**Product: a ready-to-fly quadcopter with propeller guards and a video camera, for beginners**

**Who and why**
- Families and first-time pilots fly in living rooms and calm gardens. They hit walls, land hard and break things, and then want to carry on.
- We mould and assemble toys on our own lines and sell the spares, so we want few different spares.

**Goals**
- On every side, the guard meets a flat wall before a propeller does.
- 720p video goes to a removable microSD card. The camera is set by hand anywhere from level to at least 50° down, and stays there. It is the only payload.
- The user changes the battery without tools.
- The user replaces a damaged rotor and its drive with a small screwdriver, and can clear hair and grass from the drive without dismantling it.
- A caught propeller must not keep driving. One obvious action cuts all power.

**Targets**
- Volume: 60,000 a year.
- Size: at most 650 × 650 mm and 125 mm high, to suit the carton.
- Flying mass: 280 g with battery and camera.
- Flight: 9 minutes per charge, at an average draw of 42 W.
- Hard landing on all feet: 50 N down on the centre without breakage.
- Landing at 1 m/s: the camera stays off the floor.
- Factory cost: at most €30 with battery and camera, without the handset, for a €99 shop price.

**Must work with**
- Our two-cell lithium polymer pack: 7.4 V, 850 mAh, 20 C, 55 × 31 × 16 mm, 45 g. It may swell by 5 % in thickness. Its leads leave one short end, and we can order any plug on them.
- Our 2.4 GHz handset.

**Shop and suppliers**
- Between our plants and regular suppliers we have machining, sheet metal, die casting, rubber, foam and plastics moulding, film work, electronics assembly and catalogue parts.

**Design reasoning**

**What the brief works out to**

The pack holds 7.4 V × 0.85 Ah = 6.3 Wh. At 42 W that lasts 0.15 h, the nine minutes asked, with nothing in hand. A 50 N landing puts 12.5 N on each of four feet. My mass tally comes to 312 g before wires, so I size the drives for 320 g and not for 280 g.

**Design decisions**

1. **Nine minutes needs large, slow propellers.** Each rotor carries 0.79 N. With a 197 mm disc the ideal power is 0.79^1.5 / √(2 × 1.225 × 0.0305) = 2.6 W, or about 4.4 W at the shaft for a simple moulded blade. Four take 17.5 W, and I estimate 39 W from the pack.
   - A 150 mm propeller needs 197/150 = 1.3 times the power and gives about seven minutes.
   - At the 650 mm limit, 230 mm propellers would fit and save some power, but the larger hull adds about 16 g to an aircraft that is already heavy.

2. **The cost aim decides on brushed motors and one gear stage.** Full thrust takes 20 mN·m at 4,700 rpm per rotor.
   - Brushless motors could drive directly, but each needs a three-phase controller.
   - A 12 mm brushed can (36,000 rpm at 7.4 V, 8 A blocked) gives about 16 mN·m when stalled, so it cannot drive directly.
   - Through 11 and 66 teeth it needs 3.3 mN·m at 28,200 rpm. Its torque line gives 16 × (1 − 28.2/36) = 3.5 mN·m there. That leaves next to nothing for friction in gears and bearings, so full thrust belongs to a fresh pack and has to be measured.

3. **The rotor's pull goes into the pod, not into a press fit.** The 3 mm shaft slides through two 3 × 6 × 2 ball bearings 25 mm apart. A collar carries the gear, and the gear's hub pushes up on the lower inner ring. Flats take the torque. The gear runs open below, so hair can be picked out.

4. **The guard is one foam hull.** Four polypropylene hoops of 240 mm bore and 1.2 × 20 mm section weigh π × 240 × 24 mm³ × 0.9 mg = 16 g each. That makes 65 g before there is any body, and they pass each bump to the drives. A solid hull of expanded polypropylene at 20 g/l is about 68 g, body included. Its bands are 26 mm wide and stand at least 15 mm off the blade tips. At nose and tail their top is level with the blades, where an overhanging edge could reach them. A crest 9 mm wide therefore runs along it there, for 1.6 g. It stands 6 mm above the blades, which I estimate to bend up by 3 mm at full thrust. The density is a requirement: at 60 g/l the hull would weigh 205 g.

5. **Landings bypass the foam.** Foot, pod, boom, boom cap and centre frame carry the load.
   - Each boom is a 5 mm square carbon tube with a 4 mm bore. At the frame's mouth it sees 12.5 N × 162 mm = 2.0 N·m, which is 130 MPa on a 39.5 mm⁴ section.
   - A glass-filled nylon boom of equal stiffness would be about 10 mm square and solid, at 17 g against 2.5 g.
   - The bore also carries the four wires.

6. **The frame's ribs keep the camera off the floor.** Two 1.4 mm ribs run from each boom to the one opposite and stand 16 mm above the cup. Near the centre they see 12.5 N × 224 mm = 2.8 N·m, about 32 MPa in the ribs alone. Ribs half as high would be several times softer. The camera's floor is 20 mm up, and the fully tilted lens 18.8 mm.

7. **The pack slides in from the rear.** Side catches close behind its corners, so a change in thickness does not matter. The bay is 17 mm high for a pack that swells to 16.8 mm. A finger pushes the pack out through the front wall. With losses I allow 11 A for full throttle, so I order the leads with a 15 A XT30 plug. Pulling it is the one action that cuts all power.

8. **The camera tilts on friction.** The lens head turns on two 3 mm trunnions. A 1 mm O-ring on each side is squeezed into a 0.8 mm gap. Solid stops lie at level and at 60° down.

9. **One board does the control.** It carries the radio, gyro, controller and four motor switches, and sits on silicone grommets. A shunt per motor lets the controller hold each to 3 A and stop all four when a rotor is blocked. A 31 mm wire is a quarter wave at 2.4 GHz.

**Cables**
- Two motor wires and two lamp wires run inside each boom to a four-pin plug on the board.
- The supply leads are gripped in slots in the frame, so a tug does not reach the solder.
- A three-pin lead feeds the camera, and a ribbon joins its recorder to the lens.

**How the pieces are made at 60,000 a year**
- Hull: steam-chest moulded, parted under the band's rounded top, with drafted walls and a bay open downward.
- Centre frame, boom caps and pods: injection moulded in PA6-GF30 for stiffness. The pod needs two slides, one for the boom's seat and one for the leg.
- Motor covers, hull pads, battery box and camera housings: moulded ABS.
- Main gear: moulded acetal, with teeth and bore in the same mould half so that they run true.
- Propellers: moulded polypropylene, in two hands and two colours.
- Pinion and collar: machined from brass bar. Rotor shaft: ground stainless bar.
- Control board: four-layer FR4.
- Bought: booms cut to 131 mm, motors, bearings, lamps, plugs, O-rings, grommets, screws, recorder and lens modules, card and pack.

**Order of assembly**
1. Solder the sockets, aerial and supply leads to the board and screw it into the frame.
2. Press the pinion onto each motor, press bearings and motor into each pod and set in the lamp.
3. Feed the wires through boom and cover, bond the boom in the pod on a jig, solder the wires, glue the lamp and its legs, and close the cover.
4. Fit gear, collar, shaft and propeller.
5. Lay the arms into the frame from below, screw on their caps and plug them in.
6. Screw on the battery box.
7. Stick the pads to the hull, and screw the hull down from below.
8. Fit camera, card and pack.

For service, an arm comes out downward after two screws and one plug. All arms share their pieces. Only the propeller's hand and colour, the motor's polarity and its wire colours differ.

**Check against the brief**
- Guard first at a flat wall: met, by 41 mm at the least.
- Size: met, about 568 × 584 × 117 mm against 650 × 650 × 125 mm.
- Mass: missed. Hull 68, pods 88, rotors 40, booms 10, frame and box 37, board and screws 15, pack 45, camera 9: 312 g before wires, against 280 g. The foam stays bare, as a canopy film and a rim sticker would add 11 g. The wires bring it to about 320 g, so about 40 g must go: hollow the foam bands from below, as far as a bump trial allows, and see what the mouldings can spare. If that falls short, will the buyer take a heavier aircraft and a shorter flight?
- Nine minutes at 42 W: missed. It holds only if the pack is emptied, which would ruin it. At 280 g the draw falls to about 42 × (280/320)^1.5 = 34 W, and nine minutes take 5.1 of the 6.3 Wh.
- 50 N landing: to be tested. The tubes and ribs are lightly stressed, but I estimate 70 MPa in the boom caps, and 14 to 15 mm of sink. The legs leave 18.8 mm under the lens. With legs 8 mm shorter the camera would touch the floor from about 37 N.
- Camera clear at 1 m/s: to be tested. With 184 g hung between the pods and an estimated 3.4 N/mm, the centre sinks about 8 mm, against 18.8 mm.
- Camera tilt: range met, 60° against 50°. Holding in flight is to be tested.
- 720p video to a microSD card: met by the bought recorder and lens modules.
- Battery without tools, arm with a screwdriver, open gear: met.
- One obvious action cuts all power: not yet met. Pulling one plug does it, but the plug hangs loose in the hull's bay until it has the clip named below.
- Blocked propeller: to be tested with the firmware.
- 2.4 GHz handset: link to be tested.
- Volume: every process above suits 60,000 a year.
- Cost: not costed, so the €30 is not shown. Parts, moulding and assembly have to be priced before release. Brushed motors, shared arm pieces and thread-forming screws serve it.

I accept the first of these points; the second stays open:
- Thrust is about 1.7 times weight on a fresh pack, and I estimate 1.4 near its end.
- The power plug hangs loose on its leads. It needs a clip on the frame or battery box that keeps it in sight and in reach, which is not in the model yet.

**Blades in reach and too much weight**
- The crest at nose and tail keeps an overhanging edge off the blades only while the aircraft is level. Once it tilts toward the edge by more than about 2°, an edge that just clears the crest can still reach the blades from above.
- A child's fingers can reach the blades from above and below, where the bands are open, and the crest does not stop that. Carton and instructions must warn to keep hands and faces away from turning propellers, and to fly clear of shelves and table tops.
- A warning removes neither hazard. Light grilles above and below the blades have to be drawn, weighed and tried, or the buyer asked whether families may be sold an open guard.
- The model that follows still has solid bands and none of the further savings in weight. Weight, flight time, the unpriced cost, the loose power plug and the blades in reach hold up its release until they are put right or the buyer has answered.

design.py (build123d, millimetres) builds the pieces and their assembly, and ends with product, the parts list, where each made piece names the folder of its shop programs. Its other words: bodies: what moves as one, the first standing still; joins: how the copies of a body hold; joints: a tree, each at 0 in the pose drawn; holds_by: the pair that keeps a setting, or hand, or load; stops: copies that meet at the end of a range; couples: gears, screws, belts and cables; cables: drawn only; order: each copy with the way it comes from, and how far; show: about six seconds of the product at work; yearly: how many are made in a year; spec: the ratings, loads, sizes and flows of such a product; drives: what moves each axis; tools: tool points with their payload; balances: it walks, flies, swims or balances. Part 1 of 2:

FILE: design.py
"""Toy camera quadcopter in a foam guard hull. The nose is at -x."""

import functools
import math

from build123d import *


DRAFT, FINE_DRAFT = 1, 0.6
WALL, INSIDE_R = 1.2, 0.5
SCREW_D, PILOT_D, CLEAR_D, BOSS_D = 1.7, 1.35, 1.9, 4.2  # thread-forming screws
PRESS = 0.05  # interference of pushed-in parts

# Layout
ROTOR_R = 203  # from the centre to each rotor shaft
BOOM_Z, BOOM_SIZE, BOOM_HOLE = 44, 5, 5.2
BOOM_BORE = 4  # round, as pultruded square tube has it
WIRE_WAY = 3.6  # in frame and pod; narrower than the tube, so the wires stay off its edge
ARM_ANGLES = (225, 135, 45, 315)  # front left, front right, rear right, rear left
SENSES = (-1, 1, -1, 1)  # of the rotors, seen from above: -1 clockwise, 1 anticlockwise
BLADE_ANGLES = (245, 240, 305, 270)  # of each propeller, from its boom

# Hull
RING_X, RING_Y = 138, 146  # centres of the guard rings
RING_OUTER_R, RING_BORE_R = 146, 120
WAIST_R = 240  # the band's sweep between two rings
THROAT_R = 45  # closes the band's opening inside the fuselage
RING_TOP, RING_HEIGHT = 83, 36
RING_SPAN, RING_ARCH, RING_DIHEDRAL = 280, 7, 8  # at this span the ends lie lower and the sides higher
RING_TOP_EDGE, RIM_EDGE = 7, 2
CREST_R, CREST_WIDTH, CREST_TOP, CREST_X = 133, 9, 88, 220  # a ridge on the band at nose and tail, higher than the blades
SEAM_DROP, SEAM_STEP, RING_DRAFT = 8, 0.6, 1.5  # the rounded top stands over the walls at the mould's seam
VENT_D, VENT_DEPTH, VENT_PITCH, VENT_DROPS = 2, 0.4, 25, (15, 28)  # two rows of marks from the mould's steam vents
FOAM_DRAFT, FOAM_EDGE, FOAM_FLOOR = 1, 3, 8
FOAM_DENSITY = 20  # g/l, expanded polypropylene
BRIDGE_Y, BRIDGE_WIDTH, BRIDGE_R, BRIDGE_LENGTH = 254, 18, 170, 116
BRIDGE_TOP, BRIDGE_HEIGHT = 85, 30
OUTER_WEB, OUTER_WEB_Z = [(0, 190), (40, 245), (-40, 245)], 68
POCKET_BASE, POCKET_TIP, POCKET_WIDTH, POCKET_Z = 68, 145, 36, 63
# Stations of the fuselage: x, half width, height of the shoulder, height of the crown
FUSELAGE = [(-243, 25, 70, 73), (-212, 22, 83, 88), (-180, 20, 93, 99), (-147, 20, 99, 105), (-116, 24, 99, 107), (-85, 41, 91, 108), (-54, 59, 83, 108), (-27, 66, 80, 109), (0, 68, 79, 109),
            (27, 66, 81, 109), (54, 59, 87, 109), (85, 41, 96, 109), (116, 24, 102, 109), (147, 21, 98, 106), (180, 25, 91, 98), (212, 33, 83, 88), (243, 43, 71, 74)]
FLANK_AT, FLANK_DROP = 0.6, 0.46  # at this share of the half width the top has dropped by this share of its rise
KEEL_Z, KEEL_X = 38.5, 88
BELLY = [(114, 68), (180, 62), (250, 46)]  # underside of the spine: x, z
# Grooves in the spine: x, width, height of the floor
GROOVES = [[(-163, 6, 98), (-200, 10, 85), (-240, 15, 67)], [(151, 6, 100), (195, 18, 84), (240, 38, 65)]]
GROOVE_DEPTH = 15
# The bay and its vault: a quarter of the outline, and the height of the ceiling
BAY = [([(24, 57), (52, 50), (78, 28)], 77), ([(30, 32), (70, 20)], 93)]
BOOM_NOTCH, PACK_NOTCH = 6.5, 38  # in the keel
GUN_MARK_D, GUN_MARK_DEPTH, GUN_MARK_Y, GUN_MARK_X = 18, 1, 84, 140  # left underneath by the mould's fill guns

# Centre frame and hull pads
FRAME_R, FRAME_TOP, FRAME_RIM_Z, FRAME_WALL = 42, 59, 50, 1
SOCKET_SIZE, SOCKET_Z, SOCKET_ROOF, SOCKET_END, BOOM_START = 7.6, 40.9, 1.5, 62, 42.5
CAP_SCREWS, CAP_BOSS_D, CAP_PILOT_DEPTH = [(48.5, y) for y in (-5.2, 5.2)], 4.4, 7
CAP_THICKNESS, CAP_GAP = 2, 0.15  # the cap stands this far off the frame, so its screws squeeze the boom
RIB, RIB_Y, RIB_END, RIB_KNEE, RIB_TOP, RIB_INSIDE = 1.4, 3.05, 52, 42, 75, 36.5  # two ribs from each boom to the one opposite, at full height out to the cup's rim
FRAME_WINDOW_D, FRAME_WINDOW_R = 22, 24
RELIEF_ARC, RELIEF_Z, RELIEF_WALL, RELIEF_NIP = 20, 46.8, 1.5, 0.08  # a lug under the rim grips the supply leads
PAD_R, PAD_Z, PAD_LENGTH, PAD_WIDTH, PAD_THICKNESS, PAD_SCREW_Y, PAD_BOSS_HEIGHT = 58, 53, 11, 22, 1.5, 7.5, 7

# Control board
BOARD_LENGTH, BOARD_WIDTH, BOARD_THICKNESS, BOARD_CORNER, BOARD_Z = 52, 60, 1, 6, 53
BOARD_HOLES, BOARD_HOLE_D = [(x, y) for x in (-20.5, 20.5) for y in (-14, 14)], 4.5
GROMMET_D, GROMMET_BORE, GROMMET_FLANGE, GROMMET_NIP = 6, 3.4, 1.2, 0.15
BOARD_POST_D = 5.2
MOTOR_SOCKET_X, SOCKET_Y = 12.5, 25
XH = dict(pins=4, pitch=2.5, length=12.4, back=2.35, front=3.4, height=7, pin=0.64, hole=0.95, mated=9.8)  # JST XH
PH = dict(pins=3, pitch=2, length=7.9, back=1.7, front=2.8, height=6, pin=0.5, hole=0.75, mated=8)  # JST PH
SUPPLY_PADS, SUPPLY_HOLE_D = [(22, 2.4), (22, -2.4)], 1.6
AERIAL_PAD, AERIAL_HOLE_D = (-23.5, 0), 0.6
AERIAL_D, AERIAL_CORE_D, AERIAL_LENGTH = 1, 0.5, 31  # a quarter wave at 2.4 GHz

# Battery and its box
PACK_LENGTH, PACK_WIDTH, PACK_HEIGHT, PACK_PLAY = 55, 31, 16, 0.3  # two 753048 pouch cells
BAY_HEIGHT = 17  # takes a pack that has swollen by 5 %
BOX_Z, BOX_END, BOX_LIP = 26.5, 22, 1.6
BOX_SIDE = 1.6  # the side walls as far as the catches; they carry the lips
BOX_LIP_Z = BOX_Z + WALL + BAY_HEIGHT
BOX_TOP = BOX_LIP_Z + BOX_LIP
BOX_SCREWS = [(x, y) for x in (-30, 30) for y in (-22.7, 22.7)]
BOX_WINDOWS, BOX_LIP_LENGTH, BOX_LIP_Y, LEAD_IN = (-19, -0.5), 8, 12, 1
LIP_ROOT_R, SHUT_OFF = 0.8, 3  # the cove under each lip, and the lean of the steel that forms it
BOX_VENTS = (-17, 8)  # two openings in the floor
PUSH_WIDTH, PUSH_SILL = 20, 4  # the opening in the front wall, where a finger pushes the pack out, and the sill that ties the wall's halves
CATCH_ROOT, CATCH_HEIGHT, CATCH_TRAVEL, BARB, BARB_LAND, CATCH_FLARE = 9, 15, 2.2, 1.5, 0.6, 1.5
CATCH_HOLD, CATCH_LEAD = 45, 30  # the barb's ramps, behind the pack and toward the mouth
STAY_DEPTH = 10  # of the webs that carry the rear ears
SUPPLY_LEAD_Z = 48.2
POWER_PLUG_AT, BALANCE_PLUG_AT, LEAD_LOOP_R = (60, 0, SUPPLY_LEAD_Z), (44, 9, 36), 6
XT30 = dict(width=10.2, height=5.2, pitch=5, socket=13.5, plug=7, nose=5.5, wall=0.8)

# Camera
CAMERA_FRONT, CAMERA_REAR, CAMERA_WIDTH, CAMERA_Z, CAMERA_WALL = -31, 14, 24, 12, 1.1
CAMERA_RIM = BOX_Z - WALL
CAMERA_EARS = [(-9, y) for y in (-19.2, 19.2)]
CAMERA_SCREWS = [(-11, y) for y in (-6.8, 6.8)]
TILT_X, TILT_Z, TILT_RANGE = -26, CAMERA_Z + 7.3, 60
HEAD_FRONT, HEAD_BACK, HEAD_WIDTH, HEAD_HEIGHT, HEAD_BOSS_D, HEAD_BOSS = 5, 3.5, 11, 9.2, 8, 2.5
TRUNNION_D, TRUNNION_END, CHEEK_GAP, CHEEK_END = 3, 8, 0.8, -21
LENS_BLOCK, LENS_D = 6.6, 5.4
RECORDER_FRONT, RECORDER_REAR, RECORDER_WIDTH, RECORDER_Z = -17, 12, 20, CAMERA_Z + 5
CARD = (15, 11, 1)  # microSD
CARD_X, CARD_Z = 9, RECORDER_Z + 1.3  # latched, it stands 2.5 out of the shell; pressed, it springs 3 further
CAMERA_LEAD_X, CAMERA_LEAD_Z = 2, CAMERA_Z + 10.5

# Gearing
MODULE, GEAR_TEETH, PINION_TEETH, SHIFT = 0.4, 66, 11, 0.35
RATIO = GEAR_TEETH / PINION_TEETH
GEAR_BACKLASH = 0.1
MOTOR_X = -MODULE * (GEAR_TEETH + PINION_TEETH) / 2
GEAR_Z, GEAR_WIDTH, GEAR_WEB, GEAR_HUB_D, GEAR_HUB_Z = 28.4, 2.6, 1.5, 5.6, 24.5
GEAR_RIM_D, GEAR_HOLE_D, GEAR_HOLE_R = 22.4, 5.6, 7.2
PINION_Z, PINION_WIDTH, PINION_BORE, PINION_BACKLASH = 27.7, 4, 1.48, 0.02
SHAFT_D, SHAFT_Z, SHAFT_TOP, SHAFT_FLAT, CHAMFER = 3, 20, 71, 0.4, 0.3
SHAFT_PLAY = 0.01  # the shaft slides through both bearings, and floats in them
GEAR_SHOULDER, PROP_SHOULDER = 31, 66  # the flats end here, and gear and propeller stop on the shoulders
GEAR_BORE, PROP_BORE = SHAFT_D - PRESS, SHAFT_D + 0.1
COLLAR_D, COLLAR_HEIGHT, SET_SCREW_D, SET_SCREW_LENGTH = 7.5, 4, 2, 2.5
BEARING_D, BEARING_WIDTH, RACE_D = 6, 2, 4.2  # MR63
END_PLAY, HUB_PLAY = 0.1, 0.3  # under the lower bearing and over the upper one

# Motor: an N50 can
MOTOR_D, MOTOR_FLATS, MOTOR_LENGTH, MOTOR_SHAFT_D, MOTOR_Z = 12, 10, 25, 1.5, 36.5
TAG_X, TAG_Y, TAG_HEIGHT = -2, 2.5, 2.5  # with plus on the marked tag, at -y, it turns anticlockwise as seen from above, and its rotor clockwise

# Pod; x runs outward from the rotor shaft
GUARD_R, GUARD_NOSE_R, GUARD_WALL, GUARD_Z, DECK_Z = 17, 7.3, 1.2, 27, 35
TOWER_D, TOWER_BORE, TOWER_Z, TOWER_TOP = 8.2, 5, 33, 60
SPOKE, SPOKE_GUSSETS = 1.6, [(-90, 12, 43), (0, 16, 55), (90, 12, 43)]  # angle, reach and top of each
SEAT_TOP, SEAT_WALL, SEAT_GRIP, PINION_HOLE = 57, 1.2, 3, 6  # inside the seat
SEAT_PRESS = 0.1  # the draft begins at this tight size, so the seat grips the can over 8 mm
SEAT_VENT_Y, SEAT_VENT_Z = (1.6, 4.2), 45  # a slot on each side of the web bares the can to the downwash
POD_SCREW_LENGTH = 5
BOOM_BOND = 0.05  # the epoxy's film between each face of the boom and the pod's socket
POD_SOCKET, POD_SOCKET_X, BOOM_END, WELL_END = 8, -38.5, -29.5, -22.8
LAMP_X, LAMP_D, LAMP_HOLE_D, LAMP_BOSS_D, POD_SCREW_X = -26, 3, 3.1, 5.2, -34  # a 3 mm LED
LEG_WIDTH, LEG_WALL, LEG_KNEE, LEG_FOOT_R, LEG_BAR = 29, 1.6, (20.5, 13), 21.5, 2.2
LEG_FOOT_Z = -8  # in the heights used here, which the assembly lifts to stand on 0; it leaves 18.8 under the fully tilted lens
LEG_WINDOWS = [(-4.5, 11), (14.5, 24.5)]  # from z to z; the upper one has a mullion

# Motor cover
COVER_Z, COVER_STEP_Z, COVER_TOP, COVER_WIDTH, COVER_WALL = 35.5, 53, 71, 14.7, 1
COVER_BACK, COVER_STEP_X, COVER_RIDGE_X, COVER_MOUTH, COVER_EAVE = -40, -31, -24, -17, -10
COVER_NOSE, COVER_NOSE_X, COVER_FLOOR_X, COVER_RECESS, COVER_LIP = 8.4, -49, -23, 0.8, 2.5
KEEPER_X, KEEPER_GAP = -18.2, 0.3  # a rib that keeps the motor down in its seat

# Propeller
PROP_D, PROP_Z, PROP_HUB_D, PROP_HUB_TOP = 197, 78, 6.6, 81.5
PROP_SCREW_Z, PROP_SCREW_D, PROP_HOLE_D, PROP_SEAT, PROP_SEAT_Y, PROP_FIT_TOP = 63.8, 1.6, 1.8, 3.6, 2.6, 68.5
BLADE_EDGE, BLADE_TIP_R = 0.8, 3
# Blade stations: radius, chord ahead of the axis, chord behind it, pitch angle, thickness
BLADE_ROOT = [(1.8, 2.4, 2.4, 16, 2.4), (9, 4.8, 5.6, 18, 2.1), (16, 7, 10.4, 19, 1.9), (23, 9, 16.5, 19, 1.8)]
BLADE = [BLADE_ROOT[-1], (42, 9, 15.2, 17, 1.55), (61, 8.5, 12.9, 14, 1.35), (80, 7.8, 10.3, 11, 1.2), (99, 7, 7.5, 8.5, 1)]

WIRE_D, MOTOR_WIRE_D, SUPPLY_WIRE_D = 0.9, 1.1, 1.6  # 28, 26 and 20 AWG

ON_BASE = (Align.CENTER, Align.CENTER, Align.MIN)
HANGING = (Align.CENTER, Align.CENTER, Align.MAX)


def lean(height, draft=DRAFT):
    """How far a drafted wall moves over that height."""
    return height * math.tan(math.radians(draft))


def level(z):
    return Plane.XY.offset(z)


def tapered(sketch, z, height, draft=DRAFT):
    """The sketch set at z and extruded by height (negative: downward), narrowing by the draft."""
    solids = []
    for face in sketch.faces():
        solid = Solid.extrude_taper(face if face.normal_at().Z > 0 else -face, (0, 0, abs(height)), draft)
        solids.append((solid if solid.center().Z * height > 0 else solid.mirror(Plane.XY)).translate((0, 0, z)))
    return Compound(solids)


def polygon(points, corner=0):
    anticlockwise = sum(a[0] * b[1] - a[1] * b[0] for a, b in zip(points, points[1:] + points[:1])) > 0
    with BuildSketch() as outline:
        Polygon(*(points if anticlockwise else points[::-1]), align=None)
        if corner:
            fillet(outline.vertices(), corner)
    return outline.sketch


def oblong(x0, x1, y0, y1, corner=0):
    return polygon([(x0, y0), (x1, y0), (x1, y1), (x0, y1)], corner)


def discs(points, d):
    with BuildSketch() as outline:
        with Locations(*points):
            Circle(d / 2)
    return outline.sketch


def pilots(points, z, depth):
    """Cored holes for thread-forming screws that enter at z; they have their size halfway down."""
    return tapered(discs(points, PILOT_D + lean(abs(depth), FINE_DRAFT)), z, depth, FINE_DRAFT)


# ---------------------------------------------------------------- hull


def ring_level(x, y):
    """Height of the band's top."""
    return RING_TOP - RING_ARCH * (x / RING_SPAN) ** 2 + RING_DIHEDRAL * (y / RING_SPAN) ** 2


def saddle(drop, depth, reach=330):
    """A slab that follows the band's top, from `drop` below it, `depth` deep."""
    bow = (reach / RING_SPAN) ** 2
    net = [[(i * reach, j * reach, RING_TOP - drop + bow * (RING_DIHEDRAL * (1 if j else -1) - RING_ARCH * (1 if i else -1))) for j in (-1, 0, 1)] for i in (-1, 0, 1)]
    return Solid.extrude(Face.make_bezier_surface(net), (0, 0, -depth))


def sweep_ends(radius, sweep, side):
    """Where an arc of radius `sweep`, centred on the x axis, meets a circle round the ring's centre, and where it crosses the axis."""
    run = math.sqrt((radius + sweep) ** 2 - RING_Y ** 2)
    share = radius / (radius + sweep)
    return (RING_X + side * run * share, RING_Y * (1 - share)), (RING_X + side * (run - sweep), 0)


def rings_outline(radius):
    meet, waist = sweep_ends(radius, WAIST_R + RING_OUTER_R - radius, 1)
    with BuildSketch() as outline:
        with BuildLine():
            ThreePointArc(meet, waist, (meet[0], -meet[1]))
            mirror(ThreePointArc(meet, (RING_X, RING_Y + radius), (0, RING_Y + math.sqrt(radius ** 2 - RING_X ** 2))), Plane.XZ)
            mirror(about=Plane.YZ)
        make_face()
        fillet([v for v in outline.vertices() if abs(v.X) < 1], FOAM_EDGE)
    return outline.sketch


def rings_opening(radius):
    outer, waist = sweep_ends(radius, WAIST_R + RING_OUTER_R - radius, 1)
    inner, throat = sweep_ends(radius, THROAT_R + RING_BORE_R - radius, -1)
    with BuildSketch() as opening:
        with BuildLine():
            ThreePointArc(outer, waist, (outer[0], -outer[1]))
            ThreePointArc(inner, throat, (inner[0], -inner[1]))
            mirror(ThreePointArc(outer, (RING_X, RING_Y + radius), inner), Plane.XZ)
        make_face()
    return opening.sketch


RING_BLANK_TOP, RING_BLANK_Z = 96, 36
RING_PARTING = RING_TOP - RING_TOP_EDGE


def ring_outer_radius(z):
    """Of the wall under the seam."""
    return RING_OUTER_R - SEAM_STEP + lean(z - RING_PARTING, RING_DRAFT)


def band(inset, draft, drop, end, edge):
    """Both bands from `drop` under their top to their underside, with the edges of one end (-1 the top, 0 the underside) rounded."""
    height, above, below = RING_BLANK_TOP - RING_BLANK_Z, lean(RING_BLANK_TOP - RING_PARTING, draft), lean(RING_PARTING - RING_BLANK_Z, draft)
    opening = tapered(rings_opening(RING_BORE_R + inset + below), RING_BLANK_Z, height, draft)
    with BuildPart() as bands:
        add(tapered(rings_outline(RING_OUTER_R - inset + above), RING_BLANK_TOP, -height, draft))
        add(saddle(drop, RING_HEIGHT - drop), mode=Mode.INTERSECT)
        add([opening, opening.mirror(Plane.YZ)], mode=Mode.SUBTRACT)
        fillet(bands.faces().filter_by(lambda f: len(f.inner_wires()) == 2).sort_by(Axis.Z)[end].edges(), edge)
    return bands.part


def vent_marks():
    """Round the free arc of each ring and along each waist."""
    waist_x = RING_X + math.sqrt((RING_OUTER_R + WAIST_R) ** 2 - RING_Y ** 2)
    arcs = [(Vector(RING_X, RING_Y), RING_OUTER_R, 1, range(-1, 13)), (Vector(waist_x, 0), -WAIST_R, -1, (0.5, 1.5, 2.5, 3.5))]
    marks = []
    for centre, radius, hand, steps in arcs:
        for step in steps:
            outward = Vector(1, 0).rotate(Axis.Z, hand * math.degrees(step * VENT_PITCH / abs(radius)))
            spot = centre + outward * radius
            for z in (ring_level(spot.X, spot.Y) - drop for drop in VENT_DROPS):
                floor = spot + outward * (ring_outer_radius(z) - RING_OUTER_R - VENT_DEPTH) + Vector(0, 0, z)
                marks.append(Solid.make_cylinder(VENT_D / 2, 2 * VENT_DEPTH, Plane(floor, x_dir=(0, 0, 1), z_dir=outward)))
    marks += [mark.mirror(Plane.XZ) for mark in marks]
    return marks + [mark.mirror(Plane.YZ) for mark in marks]


def crest_plan():
    """The middle of the band at the tail, from one ring round the waist to the other."""
    outer, inner = rings_opening(CREST_R + CREST_WIDTH / 2), rings_opening(CREST_R - CREST_WIDTH / 2)
    reach = RING_Y + RING_OUTER_R
    with BuildSketch() as plan:
        add(outer)
        add(inner, mode=Mode.SUBTRACT)
        add(oblong(CREST_X, RING_X + RING_OUTER_R, -reach, reach), mode=Mode.INTERSECT)
    return plan.sketch


def crest():
    """Stands above the blades, where the band's own top is level with them."""
    with BuildPart() as ridge:
        add(tapered(crest_plan(), RING_PARTING, CREST_TOP - RING_PARTING, FOAM_DRAFT))
        fillet(ridge.faces().sort_by(Axis.Z)[-1].edges().filter_by(GeomType.CIRCLE), RIM_EDGE)
    return ridge.part


def guard_rings():
    """The two solid bands, each round a pair of rotors, merged into the cross webs."""
    with BuildPart() as rings:
        add(band(0, FINE_DRAFT, 0, -1, RING_TOP_EDGE))
        add(saddle(SEAM_DROP, RING_HEIGHT), mode=Mode.SUBTRACT)
        add(band(SEAM_STEP, RING_DRAFT, RING_TOP_EDGE - 1, 0, RIM_EDGE))
        for side in (0, 180):
            add(crest(), rotation=(0, 0, side))
    return rings.part


def bridge_plan():
    with BuildSketch() as plan:
        with Locations((0, BRIDGE_Y + BRIDGE_R)):
            Circle(BRIDGE_R + BRIDGE_WIDTH)
            Circle(BRIDGE_R, mode=Mode.SUBTRACT)
        add(oblong(-BRIDGE_LENGTH / 2, BRIDGE_LENGTH / 2, 0, BRIDGE_Y + BRIDGE_R), mode=Mode.INTERSECT)
    return plan.sketch


def bridge():
    """The lower bar that closes the notch between a front and a rear ring."""
    with BuildPart() as bar:
        add(tapered(bridge_plan(), BRIDGE_TOP, -BRIDGE_HEIGHT, FINE_DRAFT))
        for end, radius in ((-1, FOAM_EDGE), (0, RIM_EDGE)):
            fillet(bar.faces().sort_by(Axis.Z)[end].edges().filter_by(GeomType.CIRCLE), radius)
    return bar.part


def crown_spline(top, shoulder, crown):
    flank = crown - FLANK_DROP * (crown - shoulder)
    return [(-top, shoulder), (-FLANK_AT * top, flank), (0, crown), (FLANK_AT * top, flank), (top, shoulder)]


def fuselage_section(x, half, shoulder, crown):
    widest = min(ring_level(x, half) - RING_TOP_EDGE, shoulder - 2 * FOAM_EDGE)
    base = KEEL_Z - FOAM_EDGE
    foot, top = half - lean(widest - base, FOAM_DRAFT), half - lean(shoulder - widest, FOAM_DRAFT)
    with BuildSketch() as section:
        with BuildLine():
            Polyline((top, shoulder), (half, widest), (foot, base), (-foot, base), (-half, widest), (-top, shoulder))
            Spline(*crown_spline(top, shoulder, crown))
        make_face()
        fillet(section.vertices().group_by(Axis.Y)[-1], FOAM_EDGE)
    return Plane.YZ.offset(x) * section.sketch.face().outer_wire()


@functools.cache
def fuselage_skin():
    return Solid.make_loft([fuselage_section(*station) for station in FUSELAGE])


def groove(stations):
    """A channel with leaning sides, open upward; its inner end is round."""
    x, width, floor = stations[0]
    sections = [Plane.YZ.offset(x) * polygon([(1 - width / 2, floor), (width / 2 - 1, floor), (width / 2 + 1.5, floor + GROOVE_DEPTH), (-width / 2 - 1.5, floor + GROOVE_DEPTH)], 1.5).wire()
                for x, width, floor in stations]
    with BuildPart() as nose:
        with BuildSketch(Plane.YZ.offset(x)) as side:
            Polygon((0, floor - 0.2), (width / 2 - 0.7, floor - 0.2), (width / 2 + 1.8, floor + GROOVE_DEPTH), (0, floor + GROOVE_DEPTH), align=None)
            fillet(side.vertices().group_by(Axis.Y)[0].sort_by(Axis.X)[-1], 1.5)
        revolve(axis=Axis((x, 0, 0), (0, 0, 1)))
    return [Solid.make_loft(sections), nose.part]


def grooves():
    return [cutter for stations in GROOVES for cutter in groove(stations)]


def fuselage():
    """Spine, hump and keel."""
    with BuildPart() as body:
        add(fuselage_skin())
        with BuildSketch(Plane.XZ) as side:
            with BuildLine():
                ThreePointArc(*BELLY)
                Polyline((0, KEEL_Z), (KEEL_X, KEEL_Z), BELLY[0])
                Polyline(BELLY[-1], (BELLY[-1][0], 0), (0, 0))
                mirror(about=Plane.YZ)
            make_face()
            fillet([v for v in side.vertices() if KEEL_X - 1 < abs(v.X) < BELLY[1][0]], 2 * FOAM_EDGE)
        extrude(amount=RING_Y, both=True, mode=Mode.SUBTRACT)
        fillet([e for e in body.edges(Select.NEW) if abs(e.center().Y) > 1], RIM_EDGE)
        for cutter in grooves():
            add(cutter, mode=Mode.SUBTRACT)
    return body.part


def pocket_plan():
    base, tip = POCKET_WIDTH / 2, FOAM_EDGE + 0.5
    return polygon([(-base, POCKET_BASE), (base, POCKET_BASE), (tip, POCKET_TIP), (-tip, POCKET_TIP)], FOAM_EDGE)


def web_pockets():
    """The inner triangular pockets of both cross webs."""
    pocket = tapered(pocket_plan(), RING_BLANK_TOP, POCKET_Z - RING_BLANK_TOP, FOAM_DRAFT)
    return [pocket, pocket.mirror(Plane.XZ)]


def underside_recesses():
    """A recess under each inner pocket, and the round marks in it and under the spine."""
    ceiling = POCKET_Z - FOAM_FLOOR - GUN_MARK_DEPTH
    with BuildPart() as recesses:
        with PolarLocations(0, 2):
            add(tapered(pocket_plan(), KEEL_Z, ceiling - KEEL_Z, FOAM_DRAFT))
            add(tapered(discs([(0, GUN_MARK_Y)], GUN_MARK_D), ceiling, GUN_MARK_DEPTH, FOAM_DRAFT))
            add(tapered(discs([(GUN_MARK_X, 0)], GUN_MARK_D), BELLY[1][1], BELLY[0][1] + GUN_MARK_DEPTH - BELLY[1][1], FOAM_DRAFT))
    return recesses.part


def pad_bosses():
    return [(PAD_R, -PAD_SCREW_Y), (PAD_R, PAD_SCREW_Y)]


def pad_outline():
    return oblong(PAD_R - PAD_LENGTH / 2, PAD_R + PAD_LENGTH / 2, -PAD_WIDTH / 2, PAD_WIDTH / 2, 3)


@functools.cache
def hull_bay():
    """The room for the chassis, open downward, with a ledge for each pad and a notch for each boom and for the pack."""
    seat, mouth, top = PAD_Z + PAD_THICKNESS, KEEL_Z - 1, BAY[0][1]
    spread = lean(top - seat, FOAM_DRAFT)
    with BuildPart() as bay:
        for quarter, ceiling in BAY:
            half = quarter + [(x, -y) for x, y in quarter[::-1]]
            add(tapered(polygon(half + [(-x, -y) for x, y in half], 2 * FOAM_EDGE), mouth, ceiling - mouth, FOAM_DRAFT))
        add(tapered(oblong(0, BELLY[0][0], -PACK_NOTCH / 2, PACK_NOTCH / 2), mouth, BOX_TOP - mouth, FOAM_DRAFT))
        with PolarLocations(0, 4, 45):
            add(tapered(oblong(PAD_R - PAD_LENGTH / 2 - spread, KEEL_X, -PAD_WIDTH / 2 - spread - 2, PAD_WIDTH / 2 + spread + 2, FOAM_EDGE), top, seat - top, FOAM_DRAFT), mode=Mode.SUBTRACT)
            add(tapered(oblong(PAD_R, KEEL_X, -BOOM_NOTCH / 2, BOOM_NOTCH / 2), mouth, BOOM_Z + BOOM_NOTCH / 2 - mouth, FOAM_DRAFT))
            add(tapered(discs(pad_bosses(), BOSS_D + 0.1), seat, PAD_BOSS_HEIGHT))
    return bay.part


@functools.cache
def make_hull():
    """One solid moulding of bead foam; its grain is left off."""
    outer_web = tapered(polygon(OUTER_WEB), OUTER_WEB_Z, -FOAM_FLOOR)
    with BuildPart() as hull:
        add(guard_rings())
        add(fuselage())
        for side in (0, 180):
            add(bridge(), rotation=(0, 0, side))
            add(outer_web, rotation=(0, 0, side))
        for cutters in (web_pockets(), underside_recesses(), hull_bay(), vent_marks()):
            add(cutters, mode=Mode.SUBTRACT)
    return hull.part


def make_hull_pad():
    """Glued into the foam; takes two screws from the frame."""
    with BuildPart() as pad:
        add(tapered(pad_outline(), 0, PAD_THICKNESS))
        add(tapered(discs(pad_bosses(), BOSS_D), PAD_THICKNESS, PAD_BOSS_HEIGHT - PAD_THICKNESS))
        with Locations(*pad_bosses()):
            Hole(PILOT_D / 2)
    return pad.part


# ---------------------------------------------------------------- chassis


def in_frame(points):
    """Points of the product in the frame's own axes, which run along the booms."""
    return [tuple(Vector(x, y).rotate(Axis.Z, -45))[:2] for x, y in points]


def boom_room(x0, x1, size=BOOM_HOLE):
    return Solid.make_box(abs(x1 - x0), size, size, Plane((min(x0, x1), -size / 2, BOOM_Z - size / 2)))


FRAME_CEILING = FRAME_TOP - FRAME_WALL
SOCKET_CEILING = BOOM_Z + BOOM_SIZE / 2
BOARD_POST_Z = BOARD_Z + BOARD_THICKNESS + GROMMET_FLANGE - GROMMET_NIP
SPIGOT_Z = BOARD_Z - GROMMET_FLANGE + GROMMET_NIP
CAP_Z = SOCKET_Z - CAP_GAP - CAP_THICKNESS
BOX_PILOT_DEPTH = 6


def frame_room():
    with BuildPart() as room:
        add(tapered(discs([(0, 0)], 2 * (FRAME_R - FRAME_WALL + lean(FRAME_RIM_Z - CAP_Z))), CAP_Z, FRAME_CEILING - CAP_Z))
        fillet(room.edges().filter_by(GeomType.CIRCLE).sort_by(Axis.Z)[-1], INSIDE_R)
    return room.part


def frame_post_cores():
    return tapered(discs(in_frame(BOX_SCREWS), 2.4), FRAME_TOP, BOX_TOP + BOX_PILOT_DEPTH + 1 - FRAME_TOP)


def socket_cores():
    """Open upward: the trough between a socket's walls, and the hollows of its two bosses."""
    half = RIB_Y - RIB / 2 - 0.05
    return [tapered(oblong(FRAME_R + 0.05, SOCKET_END - WALL, -half, half, INSIDE_R), PAD_Z, SOCKET_CEILING + SOCKET_ROOF - PAD_Z),
            tapered(discs(CAP_SCREWS, 2.4), PAD_Z, SOCKET_Z + CAP_PILOT_DEPTH + 1 - PAD_Z)]


def socket_channel():
    """Open downward from end to end, so that a wired arm is laid in with its plug on; the boom stops on the wire way's shoulders."""
    depth = SOCKET_CEILING - SOCKET_Z
    half, way = BOOM_SIZE / 2 + 0.02 + lean(depth, FINE_DRAFT), WIRE_WAY / 2
    with BuildPart() as channel:
        add(tapered(oblong(BOOM_START - lean(depth, FINE_DRAFT), SOCKET_END + 1, -half, half), SOCKET_Z, depth, FINE_DRAFT))
        add(tapered(oblong(BOOM_START - CHAMFER, SOCKET_END + 1, -half - CHAMFER, half + CHAMFER), SOCKET_Z, 1.5 * CHAMFER, 45))
        add(tapered(oblong(RIB_INSIDE, BOOM_START + 1, -way, way), SOCKET_Z, depth - 0.7, FINE_DRAFT))
    return channel.part


def frame_socket():
    """One boom socket with its bosses, ears and ribs, along +x."""
    half, inner = SOCKET_SIZE / 2, FRAME_R - FRAME_WALL
    with BuildPart() as socket:
        add(tapered(oblong(inner - 0.5, SOCKET_END, -half, half), PAD_Z, SOCKET_Z - PAD_Z, FINE_DRAFT))
        add(tapered(discs(CAP_SCREWS, CAP_BOSS_D), PAD_Z, SOCKET_Z - PAD_Z, FINE_DRAFT))
        with BuildSketch(level(PAD_Z)):
            with Locations((PAD_R, 0)):
                SlotCenterToCenter(2 * PAD_SCREW_Y, 5.5, rotation=90)
        extrude(amount=-PAD_THICKNESS)
        for y in (-RIB_Y, RIB_Y):
            add(tapered(oblong(-1, RIB_END + 1, y - RIB / 2, y + RIB / 2), PAD_Z, RIB_TOP - PAD_Z, FINE_DRAFT) & rib_side())
        add(socket_cores(), mode=Mode.SUBTRACT)
        add(socket_channel(), mode=Mode.SUBTRACT)
        add(pilots(CAP_SCREWS, SOCKET_Z, CAP_PILOT_DEPTH), mode=Mode.SUBTRACT)
        with BuildSketch(level(PAD_Z)):
            add(discs(pad_bosses(), CLEAR_D))
        extrude(amount=-PAD_THICKNESS, mode=Mode.SUBTRACT)
    return socket.part


def rib_side():
    with BuildPart() as side:
        with BuildSketch(Plane.XZ):
            Polygon((0, PAD_Z), (RIB_END, PAD_Z), (RIB_END - 0.2, PAD_Z + 2), (RIB_KNEE, RIB_TOP), (0, RIB_TOP), align=None)
        extrude(amount=SOCKET_SIZE, both=True)
    return side.part


def lead_relief():
    """Two slots, open downward, in a lug that lies along +x."""
    inner, outer, top = FRAME_R - RELIEF_WALL, FRAME_R - FRAME_WALL / 4, FRAME_TOP - FRAME_WALL / 2
    with BuildPart() as lug:
        with BuildSketch(Plane.XZ.rotated((0, 0, -RELIEF_ARC / 2))):
            add(polygon([(inner - lean(top - RELIEF_Z), top), (inner, RELIEF_Z), (outer - lean(PAD_Z - RELIEF_Z), RELIEF_Z), (outer, PAD_Z), (FRAME_R - FRAME_WALL, top)]))
        revolve(axis=Axis.Z, revolution_arc=RELIEF_ARC)
        with BuildSketch(Plane.YZ):
            with Locations(*[(y, RELIEF_Z) for _, y in SUPPLY_PADS]):
                SlotCenterToCenter(2 * (SUPPLY_LEAD_Z - RELIEF_Z), SUPPLY_WIRE_D - RELIEF_NIP, rotation=90)
        extrude(amount=FRAME_R, mode=Mode.SUBTRACT)
    return lug.part


def make_centre_frame():
    """A shallow ribbed cup that carries the booms, the board and the battery box."""
    board_posts, box_posts = in_frame(BOARD_HOLES), in_frame(BOX_SCREWS)
    inner = FRAME_R - FRAME_WALL
    with BuildPart() as frame:
        with BuildSketch(Plane.XZ):
            Polygon((0, FRAME_RIM_Z), (FRAME_R - lean(PAD_Z - FRAME_RIM_Z), FRAME_RIM_Z), (FRAME_R, PAD_Z), (FRAME_R - lean(FRAME_TOP - PAD_Z), FRAME_TOP), (0, FRAME_TOP), align=None)
        revolve(axis=Axis.Z)
        fillet(frame.edges().filter_by(GeomType.CIRCLE).sort_by(Axis.Z)[-1], 1)
        with PolarLocations(0, 4):
            add(frame_socket())
        add(frame_room(), mode=Mode.SUBTRACT)
        add(lead_relief(), rotation=(0, 0, -45))
        with PolarLocations(0, 4):
            for y in (-RIB_Y, RIB_Y):  # the ribs go on inside the cup
                add(tapered(oblong(RIB_INSIDE, inner + 0.3, y - RIB / 2, y + RIB / 2), FRAME_CEILING, BOX_TOP + 0.5 - FRAME_CEILING, FINE_DRAFT))
        add(tapered(discs(board_posts, BOARD_POST_D), FRAME_CEILING, BOARD_POST_Z - FRAME_CEILING))
        add(tapered(discs(board_posts, GROMMET_BORE), BOARD_POST_Z, SPIGOT_Z - BOARD_POST_Z))  # the board's screws stop on these spigots
        add(tapered(discs(box_posts, BOSS_D + 0.2), FRAME_CEILING, BOX_TOP - FRAME_CEILING, FINE_DRAFT))
        add(frame_post_cores(), mode=Mode.SUBTRACT)
        add(pilots(box_posts, BOX_TOP, BOX_PILOT_DEPTH), mode=Mode.SUBTRACT)
        add(pilots(board_posts, SPIGOT_Z, FRAME_TOP - SPIGOT_Z), mode=Mode.SUBTRACT)
        with BuildSketch(level(FRAME_TOP)):
            with PolarLocations(FRAME_WINDOW_R, 4, 45):
                Circle(FRAME_WINDOW_D / 2)
        extrude(amount=-FRAME_WALL, mode=Mode.SUBTRACT)
    return frame.part


def make_boom_cap():
    """Closes a socket from below. Its land enters the channel and presses the boom against the roof."""
    top, half, land, ear = CAP_Z + CAP_THICKNESS, SOCKET_SIZE / 2 - 0.3, BOOM_SIZE / 2 - 0.1, CAP_SCREWS[1]
    with BuildPart() as cap:
        with BuildSketch(mode=Mode.PRIVATE) as ears:
            with Locations((ear[0], 0)):
                SlotCenterToCenter(2 * ear[1], CAP_BOSS_D + 1, rotation=90)
        add(tapered(oblong(BOOM_START - 0.5, SOCKET_END, -half, half, 1), top, -CAP_THICKNESS))
        add(tapered(ears.sketch, top, -CAP_THICKNESS))
        add(tapered(oblong(BOOM_START + 0.3, SOCKET_END - 0.3, -land, land, INSIDE_R), top, BOOM_Z - BOOM_SIZE / 2 - top, 5))
        with BuildSketch(level(CAP_Z)):
            add(discs(CAP_SCREWS, CLEAR_D))
        extrude(amount=CAP_THICKNESS, mode=Mode.SUBTRACT)
    return cap.part


def bore_with_lead_in(seat, mouth, end, fit):
    """A square seat for the boom from x = seat, widening at its mouth and running on to x = end."""
    way = math.copysign(1, mouth - seat)
    stations = [(seat, fit), (mouth - 0.4 * way, fit), (mouth, fit + 0.6)] + [(end, fit + 0.6)] * (end != mouth)
    return Solid.make_loft([Wire.make_rect(size, size, Plane((x, 0, BOOM_Z), (0, 1, 0), (1, 0, 0))) for x, size in stations], ruled=True)


BOOM_LENGTH = ROTOR_R + BOOM_END - BOOM_START


def make_boom():
    """A plain length of stock tube; holes would split it."""
    with BuildPart() as boom:
        with BuildSketch(Plane.YZ):
            RectangleRounded(BOOM_SIZE, BOOM_SIZE, CHAMFER)
            Circle(BOOM_BORE / 2, mode=Mode.SUBTRACT)
        extrude(amount=BOOM_LENGTH)
    return boom.part


BOX_SLANT = lean(BAY_HEIGHT + BOX_LIP, FINE_DRAFT)
BOX_HALF = PACK_WIDTH / 2 + PACK_PLAY + BOX_SLANT
BOX_FRONT = -PACK_LENGTH / 2 - PACK_PLAY
BARB_Y = PACK_WIDTH / 2 - BARB + BOX_SLANT / 2
BARB_X = PACK_LENGTH / 2 + 0.3 + BARB / math.tan(math.radians(CATCH_HOLD))
CATCH_END = BARB_X + BARB_LAND + (BARB + CATCH_FLARE) / math.tan(math.radians(CATCH_LEAD))


def catch_line():
    """The inner face of a catch in plan, from the foot of its barb to the flared mouth."""
    return [(BARB_X - (BOX_HALF - BARB_Y) / math.tan(math.radians(CATCH_HOLD)), BOX_HALF), (BARB_X, BARB_Y), (BARB_X + BARB_LAND, BARB_Y), (CATCH_END, BARB_Y + BARB + CATCH_FLARE)]


def both_sides(points):
    return polygon(points + [(x, -y) for x, y in points[::-1]])


def box_room():
    """All that the core forms: the bay, the push opening, the slots that free the catches, and the room over them."""
    floor, line = BOX_Z + WALL, catch_line()
    with BuildSketch() as plan:
        add(both_sides([(BOX_FRONT - 2 * WALL, PUSH_WIDTH / 2), (BOX_FRONT, PUSH_WIDTH / 2), (BOX_FRONT, BOX_HALF), *line, (CATCH_END + 2, line[-1][1] + 2 * math.tan(math.radians(CATCH_LEAD)))]))
        fillet(plan.vertices().group_by(Axis.X)[1].filter_by(lambda corner: abs(corner.Y) > PACK_WIDTH / 2), INSIDE_R)
    reach = BOX_HALF + WALL + CATCH_TRAVEL / 2
    with BuildPart() as room:
        add(tapered(plan.sketch, BOX_TOP, BOX_Z - BOX_TOP, FINE_DRAFT))
        with BuildSketch(level(BOX_Z)):  # the floor
            add(both_sides([(2 * BOX_FRONT, reach), (CATCH_ROOT, reach), (CATCH_ROOT, BARB_Y - 0.2), (BOX_END, BOX_LIP_Y)]))
        extrude(amount=WALL, mode=Mode.SUBTRACT)
        add(tapered(oblong(2 * BOX_FRONT, BOX_FRONT + lean(BOX_TOP - floor, FINE_DRAFT), -reach, reach), floor, PUSH_SILL, FINE_DRAFT), mode=Mode.SUBTRACT)
        with BuildSketch(Plane.XZ):  # the floor's lead-in
            add(polygon([(BOX_END - 2 * LEAD_IN, floor), (BOX_END, floor - WALL / 2), (BOX_END, floor)]))
        extrude(amount=BARB_Y, both=True)
        add(tapered(both_sides([(CATCH_ROOT, reach), (BARB_X, reach), (BARB_X + 2, reach + 1), (CATCH_END + 2, reach + 1)]), BOX_TOP, BOX_Z + CATCH_HEIGHT - BOX_TOP, FINE_DRAFT))
    return room.part


def box_windows():
    """Through the floor under each lip; the side wall stays whole."""
    def section(x, side, z):
        margin, wall = INSIDE_R + lean(BOX_LIP_Z - z, SHUT_OFF), BOX_HALF + lean(BOX_LIP_Z - z, FINE_DRAFT)
        half = BOX_LIP_LENGTH / 2 + margin
        return level(z) * oblong(x - half, x + half, *sorted((side * (BOX_LIP_Y - margin), side * wall)), INSIDE_R).wire()

    return [Solid.make_loft([section(x, side, z) for z in (BOX_Z, BOX_LIP_Z)], ruled=True) for x in BOX_WINDOWS for side in (1, -1)]


def box_lips(top=BOX_TOP, lead_in=LEAD_IN):
    """They keep the pack down; their rear ends have a lead-in underneath."""
    half = BOX_LIP_LENGTH / 2
    with BuildPart() as lips:
        with BuildSketch(Plane.XZ.offset(BOX_LIP_Y)):
            with Locations(*[(x, 0) for x in BOX_WINDOWS]):
                add(polygon([(-half, BOX_LIP_Z), (half - 2 * LEAD_IN, BOX_LIP_Z), (half, BOX_LIP_Z + lead_in), (half, top), (-half, top)]))
        extrude(amount=BOX_HALF - BOX_LIP_Y)
        with BuildSketch(*[Plane.YZ.offset(x - half) for x in BOX_WINDOWS]):
            y, z = LIP_ROOT_R - BOX_HALF - lean(LIP_ROOT_R, SHUT_OFF), BOX_LIP_Z - LIP_ROOT_R  # the cove's centre
            add(oblong(-BOX_HALF - WALL / 2, y, z, top))
            add(discs([(y, z)], 2 * LIP_ROOT_R), mode=Mode.SUBTRACT)
        extrude(amount=2 * (half - LEAD_IN), dir=(1, 0, 0))
        mirror(about=Plane.XZ)
    return lips.part


def make_battery_box():
    """A tray, open to the rear. Two sprung catches close behind the pack's corners whatever its thickness, and let go at a push of about 10 N."""
    outer, (foot, barb, land, tip) = BOX_HALF + WALL, catch_line()
    stay, flank = outer + CATCH_TRAVEL, [(BOX_FRONT - WALL, BOX_HALF + BOX_SIDE), (CATCH_ROOT - WALL, BOX_HALF + BOX_SIDE), (CATCH_ROOT, outer)]
    with BuildPart() as box:
        add(tapered(both_sides([*flank, (foot[0] + WALL / 2, outer), (barb[0] + BARB_LAND / 2, barb[1] + 1.2 * WALL), (tip[0], tip[1] + 1.2 * WALL)]), BOX_TOP, BOX_Z - BOX_TOP, FINE_DRAFT))
        add(tapered(discs(CAMERA_EARS, BOSS_D + 1.6), BOX_TOP, BOX_Z - BOX_TOP, FINE_DRAFT))
        for side in (1, -1):  # the stays carry the rear ears, and stop the catches from being bent too far
            plan = [(CAMERA_EARS[0][0], stay), (CATCH_ROOT - WALL, stay), (CATCH_ROOT - WALL, BOX_HALF), (CATCH_ROOT, BOX_HALF), (CATCH_ROOT, stay),
                    (foot[0], stay), (foot[0], stay + WALL), (CAMERA_EARS[0][0], stay + WALL)]
            add(tapered(polygon([(x, side * y) for x, y in plan]), BOX_TOP, -STAY_DEPTH, FINE_DRAFT))
        with BuildSketch(level(BOX_TOP)):
            for x, y in BOX_SCREWS:
                root = (x - 5, math.copysign(stay + 2.8, y)) if x > 0 else (x + 4, math.copysign(BOX_HALF, y))
                SlotCenterPoint(((x + root[0]) / 2, (y + root[1]) / 2), (x, y), 5.2)
        extrude(amount=-BOX_LIP)
        add(box_room(), mode=Mode.SUBTRACT)
        add(box_windows(), mode=Mode.SUBTRACT)
        add(box_lips())
        with BuildSketch(level(BOX_Z)):
            with Locations(*[(x, 0) for x in BOX_VENTS]):
                RectangleRounded(14, 13, 2)
        extrude(amount=WALL, mode=Mode.SUBTRACT)
        with BuildSketch(level(BOX_LIP_Z)):
            add(discs(BOX_SCREWS, CLEAR_D))
        extrude(amount=BOX_LIP, mode=Mode.SUBTRACT)
        with BuildSketch(level(BOX_Z)):
            add(discs(CAMERA_EARS, PILOT_D))
        extrude(amount=BOX_PILOT_DEPTH, mode=Mode.SUBTRACT)
        add(box_boss_cores(), mode=Mode.SUBTRACT)
    return box.part


def box_boss_cores():
    return tapered(discs(CAMERA_EARS, 3.6), BOX_TOP, BOX_Z + BOX_PILOT_DEPTH + 1 - BOX_TOP)


# ---------------------------------------------------------------- pod


def guard_outline(inset):
    """A teardrop round gear and pinion."""
    big, small = GUARD_R - inset, GUARD_NOSE_R - inset
    across = math.acos((big - small) / -MOTOR_X)
    u, v = -math.cos(across), math.sin(across)
    with BuildSketch() as outline:
        with BuildLine():
            ThreePointArc((big * u, big * v), (big, 0), (big * u, -big * v))
            ThreePointArc((MOTOR_X + small * u, small * v), (MOTOR_X - small, 0), (MOTOR_X + small * u, -small * v))
            mirror(Line((big * u, big * v), (MOTOR_X + small * u, small * v)), Plane.XZ)
        make_face()
    return outline.sketch


def can_outline(grow, x=0):
    """The motor's section: a circle with two flats."""
    with BuildSketch() as outline:
        with Locations((x, 0)):
            Circle(MOTOR_D / 2 + grow)
            Rectangle(2 * MOTOR_D, MOTOR_FLATS + 2 * grow, mode=Mode.INTERSECT)
    return outline.sketch


def leg_round(inset):
    """The body of revolution that the leg's outer (inset 0) or inner face lies on."""
    knee_r, knee_z = LEG_KNEE
    with BuildPart() as round_:
        with BuildSketch(Plane.XZ) as side:
            Polygon((0, LEG_FOOT_Z), (LEG_FOOT_R - inset, LEG_FOOT_Z), (knee_r - inset, knee_z), (GUARD_R - min(inset, GUARD_WALL), GUARD_Z), (0, GUARD_Z), align=None)
            fillet(side.vertices().sort_by(Axis.Y)[2], 20)
        revolve(axis=Axis.Z)
    return round_.part


def leg_front(length):
    """The leg as seen along the boom, run out to x = length."""
    half = LEG_WIDTH / 2
    with BuildPart() as front:
        with BuildSketch(Plane.YZ) as outline:
            Polygon((-half + lean(GUARD_Z - LEG_FOOT_Z), LEG_FOOT_Z), (half - lean(GUARD_Z - LEG_FOOT_Z), LEG_FOOT_Z), (half, GUARD_Z), (-half, GUARD_Z), align=None)
            fillet(outline.vertices().group_by(Axis.Y)[0], 3)
        extrude(amount=length)
    return front.part


def guard_room():
    return tapered(guard_outline(GUARD_WALL), GUARD_Z, DECK_Z - GUARD_Z)

def make_pod():
    """Bearing tower, motor seat, boom socket, gear guard and leg in one moulding."""
    pane = LEG_WIDTH / 2 - lean(GUARD_Z - LEG_FOOT_Z) - LEG_BAR
    socket_z, well_z = BOOM_Z - POD_SOCKET / 2, BOOM_Z - BOOM_HOLE / 2
    with BuildPart() as pod:
        add(leg_round(0))
        add(leg_round(LEG_WALL), mode=Mode.SUBTRACT)
        add(leg_front(2 * GUARD_R), mode=Mode.INTERSECT)
        with BuildSketch(Plane.YZ):
            add(oblong(-pane, pane, *LEG_WINDOWS[0], 1.5))
            add(oblong(-pane, -SPOKE / 2, *LEG_WINDOWS[1], 1))
            add(oblong(SPOKE / 2, pane, *LEG_WINDOWS[1], 1))
        extrude(amount=2 * GUARD_R, mode=Mode.SUBTRACT)
        add(tapered(guard_outline(0), GUARD_Z, DECK_Z - GUARD_Z) - guard_room())
        # Tower and spokes
        add(tapered(discs([(0, 0)], TOWER_D + 0.5), DECK_Z, TOWER_TOP - DECK_Z, FINE_DRAFT))
        with BuildSketch(level(DECK_Z)):
            Circle((TOWER_D + 0.5) / 2)
            with PolarLocations(GUARD_R / 2, 4):
                Rectangle(GUARD_R - GUARD_WALL, SPOKE)
        extrude(amount=TOWER_Z - DECK_Z)
        for angle, reach, top in SPOKE_GUSSETS:
            add(spoke_gusset(reach, top), rotation=(0, 0, angle))
        # Motor seat, tied to the tower by a web
        add(motor_seat())
        add(tapered(oblong(MOTOR_X, 0, -0.9, 0.9), DECK_Z, SEAT_TOP - DECK_Z - 2, FINE_DRAFT))
        # Boom socket, with bosses for the lamp and for the cover's screw
        add(tapered(oblong(POD_SOCKET_X, MOTOR_X, -POD_SOCKET / 2, POD_SOCKET / 2), socket_z, POD_SOCKET))
        add(tapered(discs([(POD_SCREW_X, 0)], BOSS_D), socket_z, COVER_Z + COVER_WALL + 0.05 - socket_z))
        add(tapered(discs([(LAMP_X, 0)], LAMP_BOSS_D), socket_z, well_z - LAMP_D - socket_z))
        add(pod_bore(POD_SOCKET_X), mode=Mode.SUBTRACT)
        add(wire_well(), mode=Mode.SUBTRACT)
        add(boom_room(BOOM_END, BOOM_END + 1.5, WIRE_WAY), mode=Mode.SUBTRACT)
        with BuildSketch(level(well_z)):
            add(discs([(LAMP_X, 0)], LAMP_HOLE_D))
        extrude(amount=-LAMP_D, mode=Mode.SUBTRACT)
        add(pod_pilot(), mode=Mode.SUBTRACT)
        add(motor_room(), mode=Mode.SUBTRACT)
        with Locations((MOTOR_X, 0, MOTOR_Z)):
            Cylinder(PINION_HOLE / 2, MOTOR_Z - TOWER_Z, align=HANGING, mode=Mode.SUBTRACT)
        add(tower_bore(), mode=Mode.SUBTRACT)
    return pod.part


def motor_seat():
    return tapered(can_outline(SEAT_WALL, MOTOR_X), DECK_Z, SEAT_TOP - DECK_Z, FINE_DRAFT)


def motor_room():
    """The motor is pushed into this pocket, and the cover's keeper holds it down; the flats take the torque."""
    above = SEAT_TOP - MOTOR_Z - SEAT_GRIP
    with BuildPart() as room:
        add(tapered(can_outline(lean(above, FINE_DRAFT) - SEAT_PRESS / 2, MOTOR_X), SEAT_TOP, -above, FINE_DRAFT))
        with BuildSketch(level(MOTOR_Z)):
            add(can_outline(-SEAT_PRESS / 2, MOTOR_X))
        extrude(amount=SEAT_GRIP)
        for side in (1, -1):
            add(tapered(oblong(MOTOR_X, MOTOR_X + MOTOR_D / 2 + 2 * SEAT_WALL, *sorted(side * y for y in SEAT_VENT_Y)), SEAT_TOP, SEAT_VENT_Z - SEAT_TOP))
    return room.part


def pod_bore(end):
    return bore_with_lead_in(BOOM_END, POD_SOCKET_X, end, BOOM_SIZE + 2 * BOOM_BOND)


def pod_pilot():
    return pilots([(POD_SCREW_X, 0)], COVER_Z + COVER_WALL, BOOM_Z - BOOM_SIZE / 2 + 0.5 - COVER_Z - COVER_WALL)


def spoke_gusset(reach, top):
    with BuildPart() as gusset:
        add(tapered(oblong(0, reach + 1, -SPOKE / 2, SPOKE / 2), DECK_Z, top - DECK_Z, FINE_DRAFT))
        with BuildSketch(Plane.XZ):
            Polygon((0, DECK_Z), (reach, DECK_Z), (TOWER_D / 2 - 0.5, top), (0, top), align=None)
        extrude(amount=SPOKE, both=True, mode=Mode.INTERSECT)
    return gusset.part


def wire_well():
    """Open upward, between the boom's end and the motor."""
    return tapered(oblong(BOOM_END + 0.9, WELL_END, -BOOM_HOLE / 2, BOOM_HOLE / 2), BOOM_Z + POD_SOCKET / 2, -(POD_SOCKET + BOOM_HOLE) / 2, FINE_DRAFT)


def tower_bore():
    """A seat for an MR63 bearing at each end; the shoulders touch the outer rings only."""
    seat, bore, lead = (BEARING_D - PRESS) / 2, TOWER_BORE / 2, 0.2
    low, high = TOWER_Z + BEARING_WIDTH, TOWER_TOP - BEARING_WIDTH
    with BuildPart() as room:
        with BuildSketch(Plane.XZ):
            Polygon((0, TOWER_Z), (seat + lead, TOWER_Z), (seat, TOWER_Z + lead), (seat, low), (bore - lean(high - low, FINE_DRAFT), low), (bore, high), (seat, high),
                    (seat, TOWER_TOP - lead), (seat + lead, TOWER_TOP), (0, TOWER_TOP), align=None)
        revolve(axis=Axis.Z)
    return room.part


def cover_body(inset, recess, end):
    """The cover's outside, or with an inset the room in it, as far as x = end. It narrows toward the nose."""
    def section(x, top):
        draft = inset + lean(COVER_MOUTH - x, FINE_DRAFT)
        floor = COVER_Z + inset + lean(POD_SCREW_X - x, FINE_DRAFT)
        return Plane.YZ.offset(x) * oblong(draft - COVER_WIDTH / 2, COVER_WIDTH / 2 - draft, floor, top - draft, 0.9 - 0.6 * inset).wire()

    shift = inset + recess
    stations = [(COVER_BACK + inset, COVER_STEP_Z), (COVER_STEP_X + shift, COVER_STEP_Z), (COVER_RIDGE_X + shift, COVER_TOP), (end, COVER_TOP)]
    return Solid.make_loft([section(x, top) for x, top in stations], ruled=True)


def cover_slot():
    """Open toward the pod: a window for the lamp, then a slot for the screw."""
    with BuildPart() as slot:
        with BuildSketch(level(COVER_Z - 1)):
            for x, width in ((POD_SCREW_X, CLEAR_D), (LAMP_X, LAMP_D + 1.4)):
                half, mouth = width / 2, width / 2 + lean(COVER_FLOOR_X - x)
                add(discs([(x, 0)], width))
                add(polygon([(x, -half), (COVER_FLOOR_X, -mouth), (COVER_FLOOR_X, mouth), (x, half)]))
        extrude(amount=COVER_WALL + 1.4)
        with BuildSketch(Plane.XZ):  # the floor ends at the gear guard, and the roof runs on over the motor's bare end
            edge, lip = COVER_Z + COVER_WALL + 0.4, COVER_TOP - COVER_LIP
            add(polygon([(COVER_FLOOR_X, 0), (0, 0), (0, lip + lean(-COVER_MOUTH)), (COVER_MOUTH, lip), (COVER_MOUTH, edge + lean(COVER_MOUTH - COVER_FLOOR_X)), (COVER_FLOOR_X, edge)]))
        extrude(amount=2 * COVER_WIDTH, both=True)
    return slot.part


def nose_bore():
    with BuildPart() as bore:
        with BuildSketch(Plane.YZ.offset(COVER_NOSE_X)):
            with Locations((0, BOOM_Z)):
                Rectangle(BOOM_HOLE, BOOM_HOLE)
        extrude(amount=COVER_BACK + COVER_WALL - COVER_NOSE_X, taper=-FINE_DRAFT)
    return bore.part


def motor_keeper():
    with BuildPart() as rib:
        with BuildSketch(Plane.YZ.offset(COVER_STEP_X)):
            spread = lean(KEEPER_X - COVER_STEP_X, FINE_DRAFT)
            add(oblong(-0.45 - spread, 0.45 + spread, MOTOR_Z + MOTOR_LENGTH + KEEPER_GAP - spread, COVER_TOP))
        extrude(amount=KEEPER_X - COVER_STEP_X, taper=FINE_DRAFT)
    return rib.part


def make_motor_cover():
    """A stepped sleeve that slides along the boom over socket, lamp and motor."""
    with BuildPart() as cover:
        add(cover_body(0, 0, COVER_EAVE))
        with BuildSketch(Plane.YZ.offset(COVER_BACK)):
            with Locations((0, BOOM_Z)):
                RectangleRounded(COVER_NOSE, COVER_NOSE, 1)
        extrude(amount=COVER_NOSE_X - COVER_BACK, taper=DRAFT)
        with BuildSketch(Plane.XZ):  # the slope lies back between two cheeks
            Polygon((COVER_STEP_X - 1, COVER_STEP_Z), (COVER_STEP_X + COVER_RECESS, COVER_STEP_Z), (COVER_RIDGE_X + COVER_RECESS, COVER_TOP), (COVER_STEP_X - 1, COVER_TOP), align=None)
        extrude(amount=COVER_WIDTH / 2 - COVER_WALL - 0.3, both=True, mode=Mode.SUBTRACT)
        add(cover_body(COVER_WALL, COVER_RECESS, COVER_EAVE), mode=Mode.SUBTRACT)
        add(motor_keeper() & cover_body(COVER_WALL / 2, COVER_RECESS, COVER_EAVE))
        add(nose_bore(), mode=Mode.SUBTRACT)
        add(cover_slot(), mode=Mode.SUBTRACT)
    return cover.part


# ---------------------------------------------------------------- rotor drive


def toothed(teeth, shift, backlash, start):
    """An involute wheel of 20 degrees, with the middle of a tooth at the angle `start`."""
    pressure = math.radians(20)
    pitch = MODULE * teeth / 2
    base, tip, root = pitch * math.cos(pressure), pitch + MODULE * (1 + shift), pitch - MODULE * (1.25 - shift)
    thickness = MODULE * (math.pi / 2 + 2 * shift * math.tan(pressure)) - backlash

    def half_angle(r):
        roll = math.acos(min(base / r, 1))
        return thickness / (2 * pitch) + math.tan(pressure) - pressure - math.tan(roll) + roll

    foot = max(base, root)
    with BuildSketch() as wheel:
        with BuildLine():
            for k in range(teeth):
                def at(r, side, step=0):
                    angle = math.radians(start + 360 * (k + step) / teeth) + side * half_angle(r)
                    return r * math.cos(angle), r * math.sin(angle)
                for side in (-1, 1):
                    ThreePointArc(at(foot, side), at((foot + tip) / 2, side), at(tip, side))
                    if root < foot:
                        Line(at(root, side), at(foot, side))
                ThreePointArc(at(tip, -1), at(tip, 0), at(tip, 1))
                ThreePointArc(at(root, 1), at(root, 0, 0.5), at(root, -1, 1))
        make_face()
    return wheel.sketch


GEAR_TOP = TOWER_Z - END_PLAY
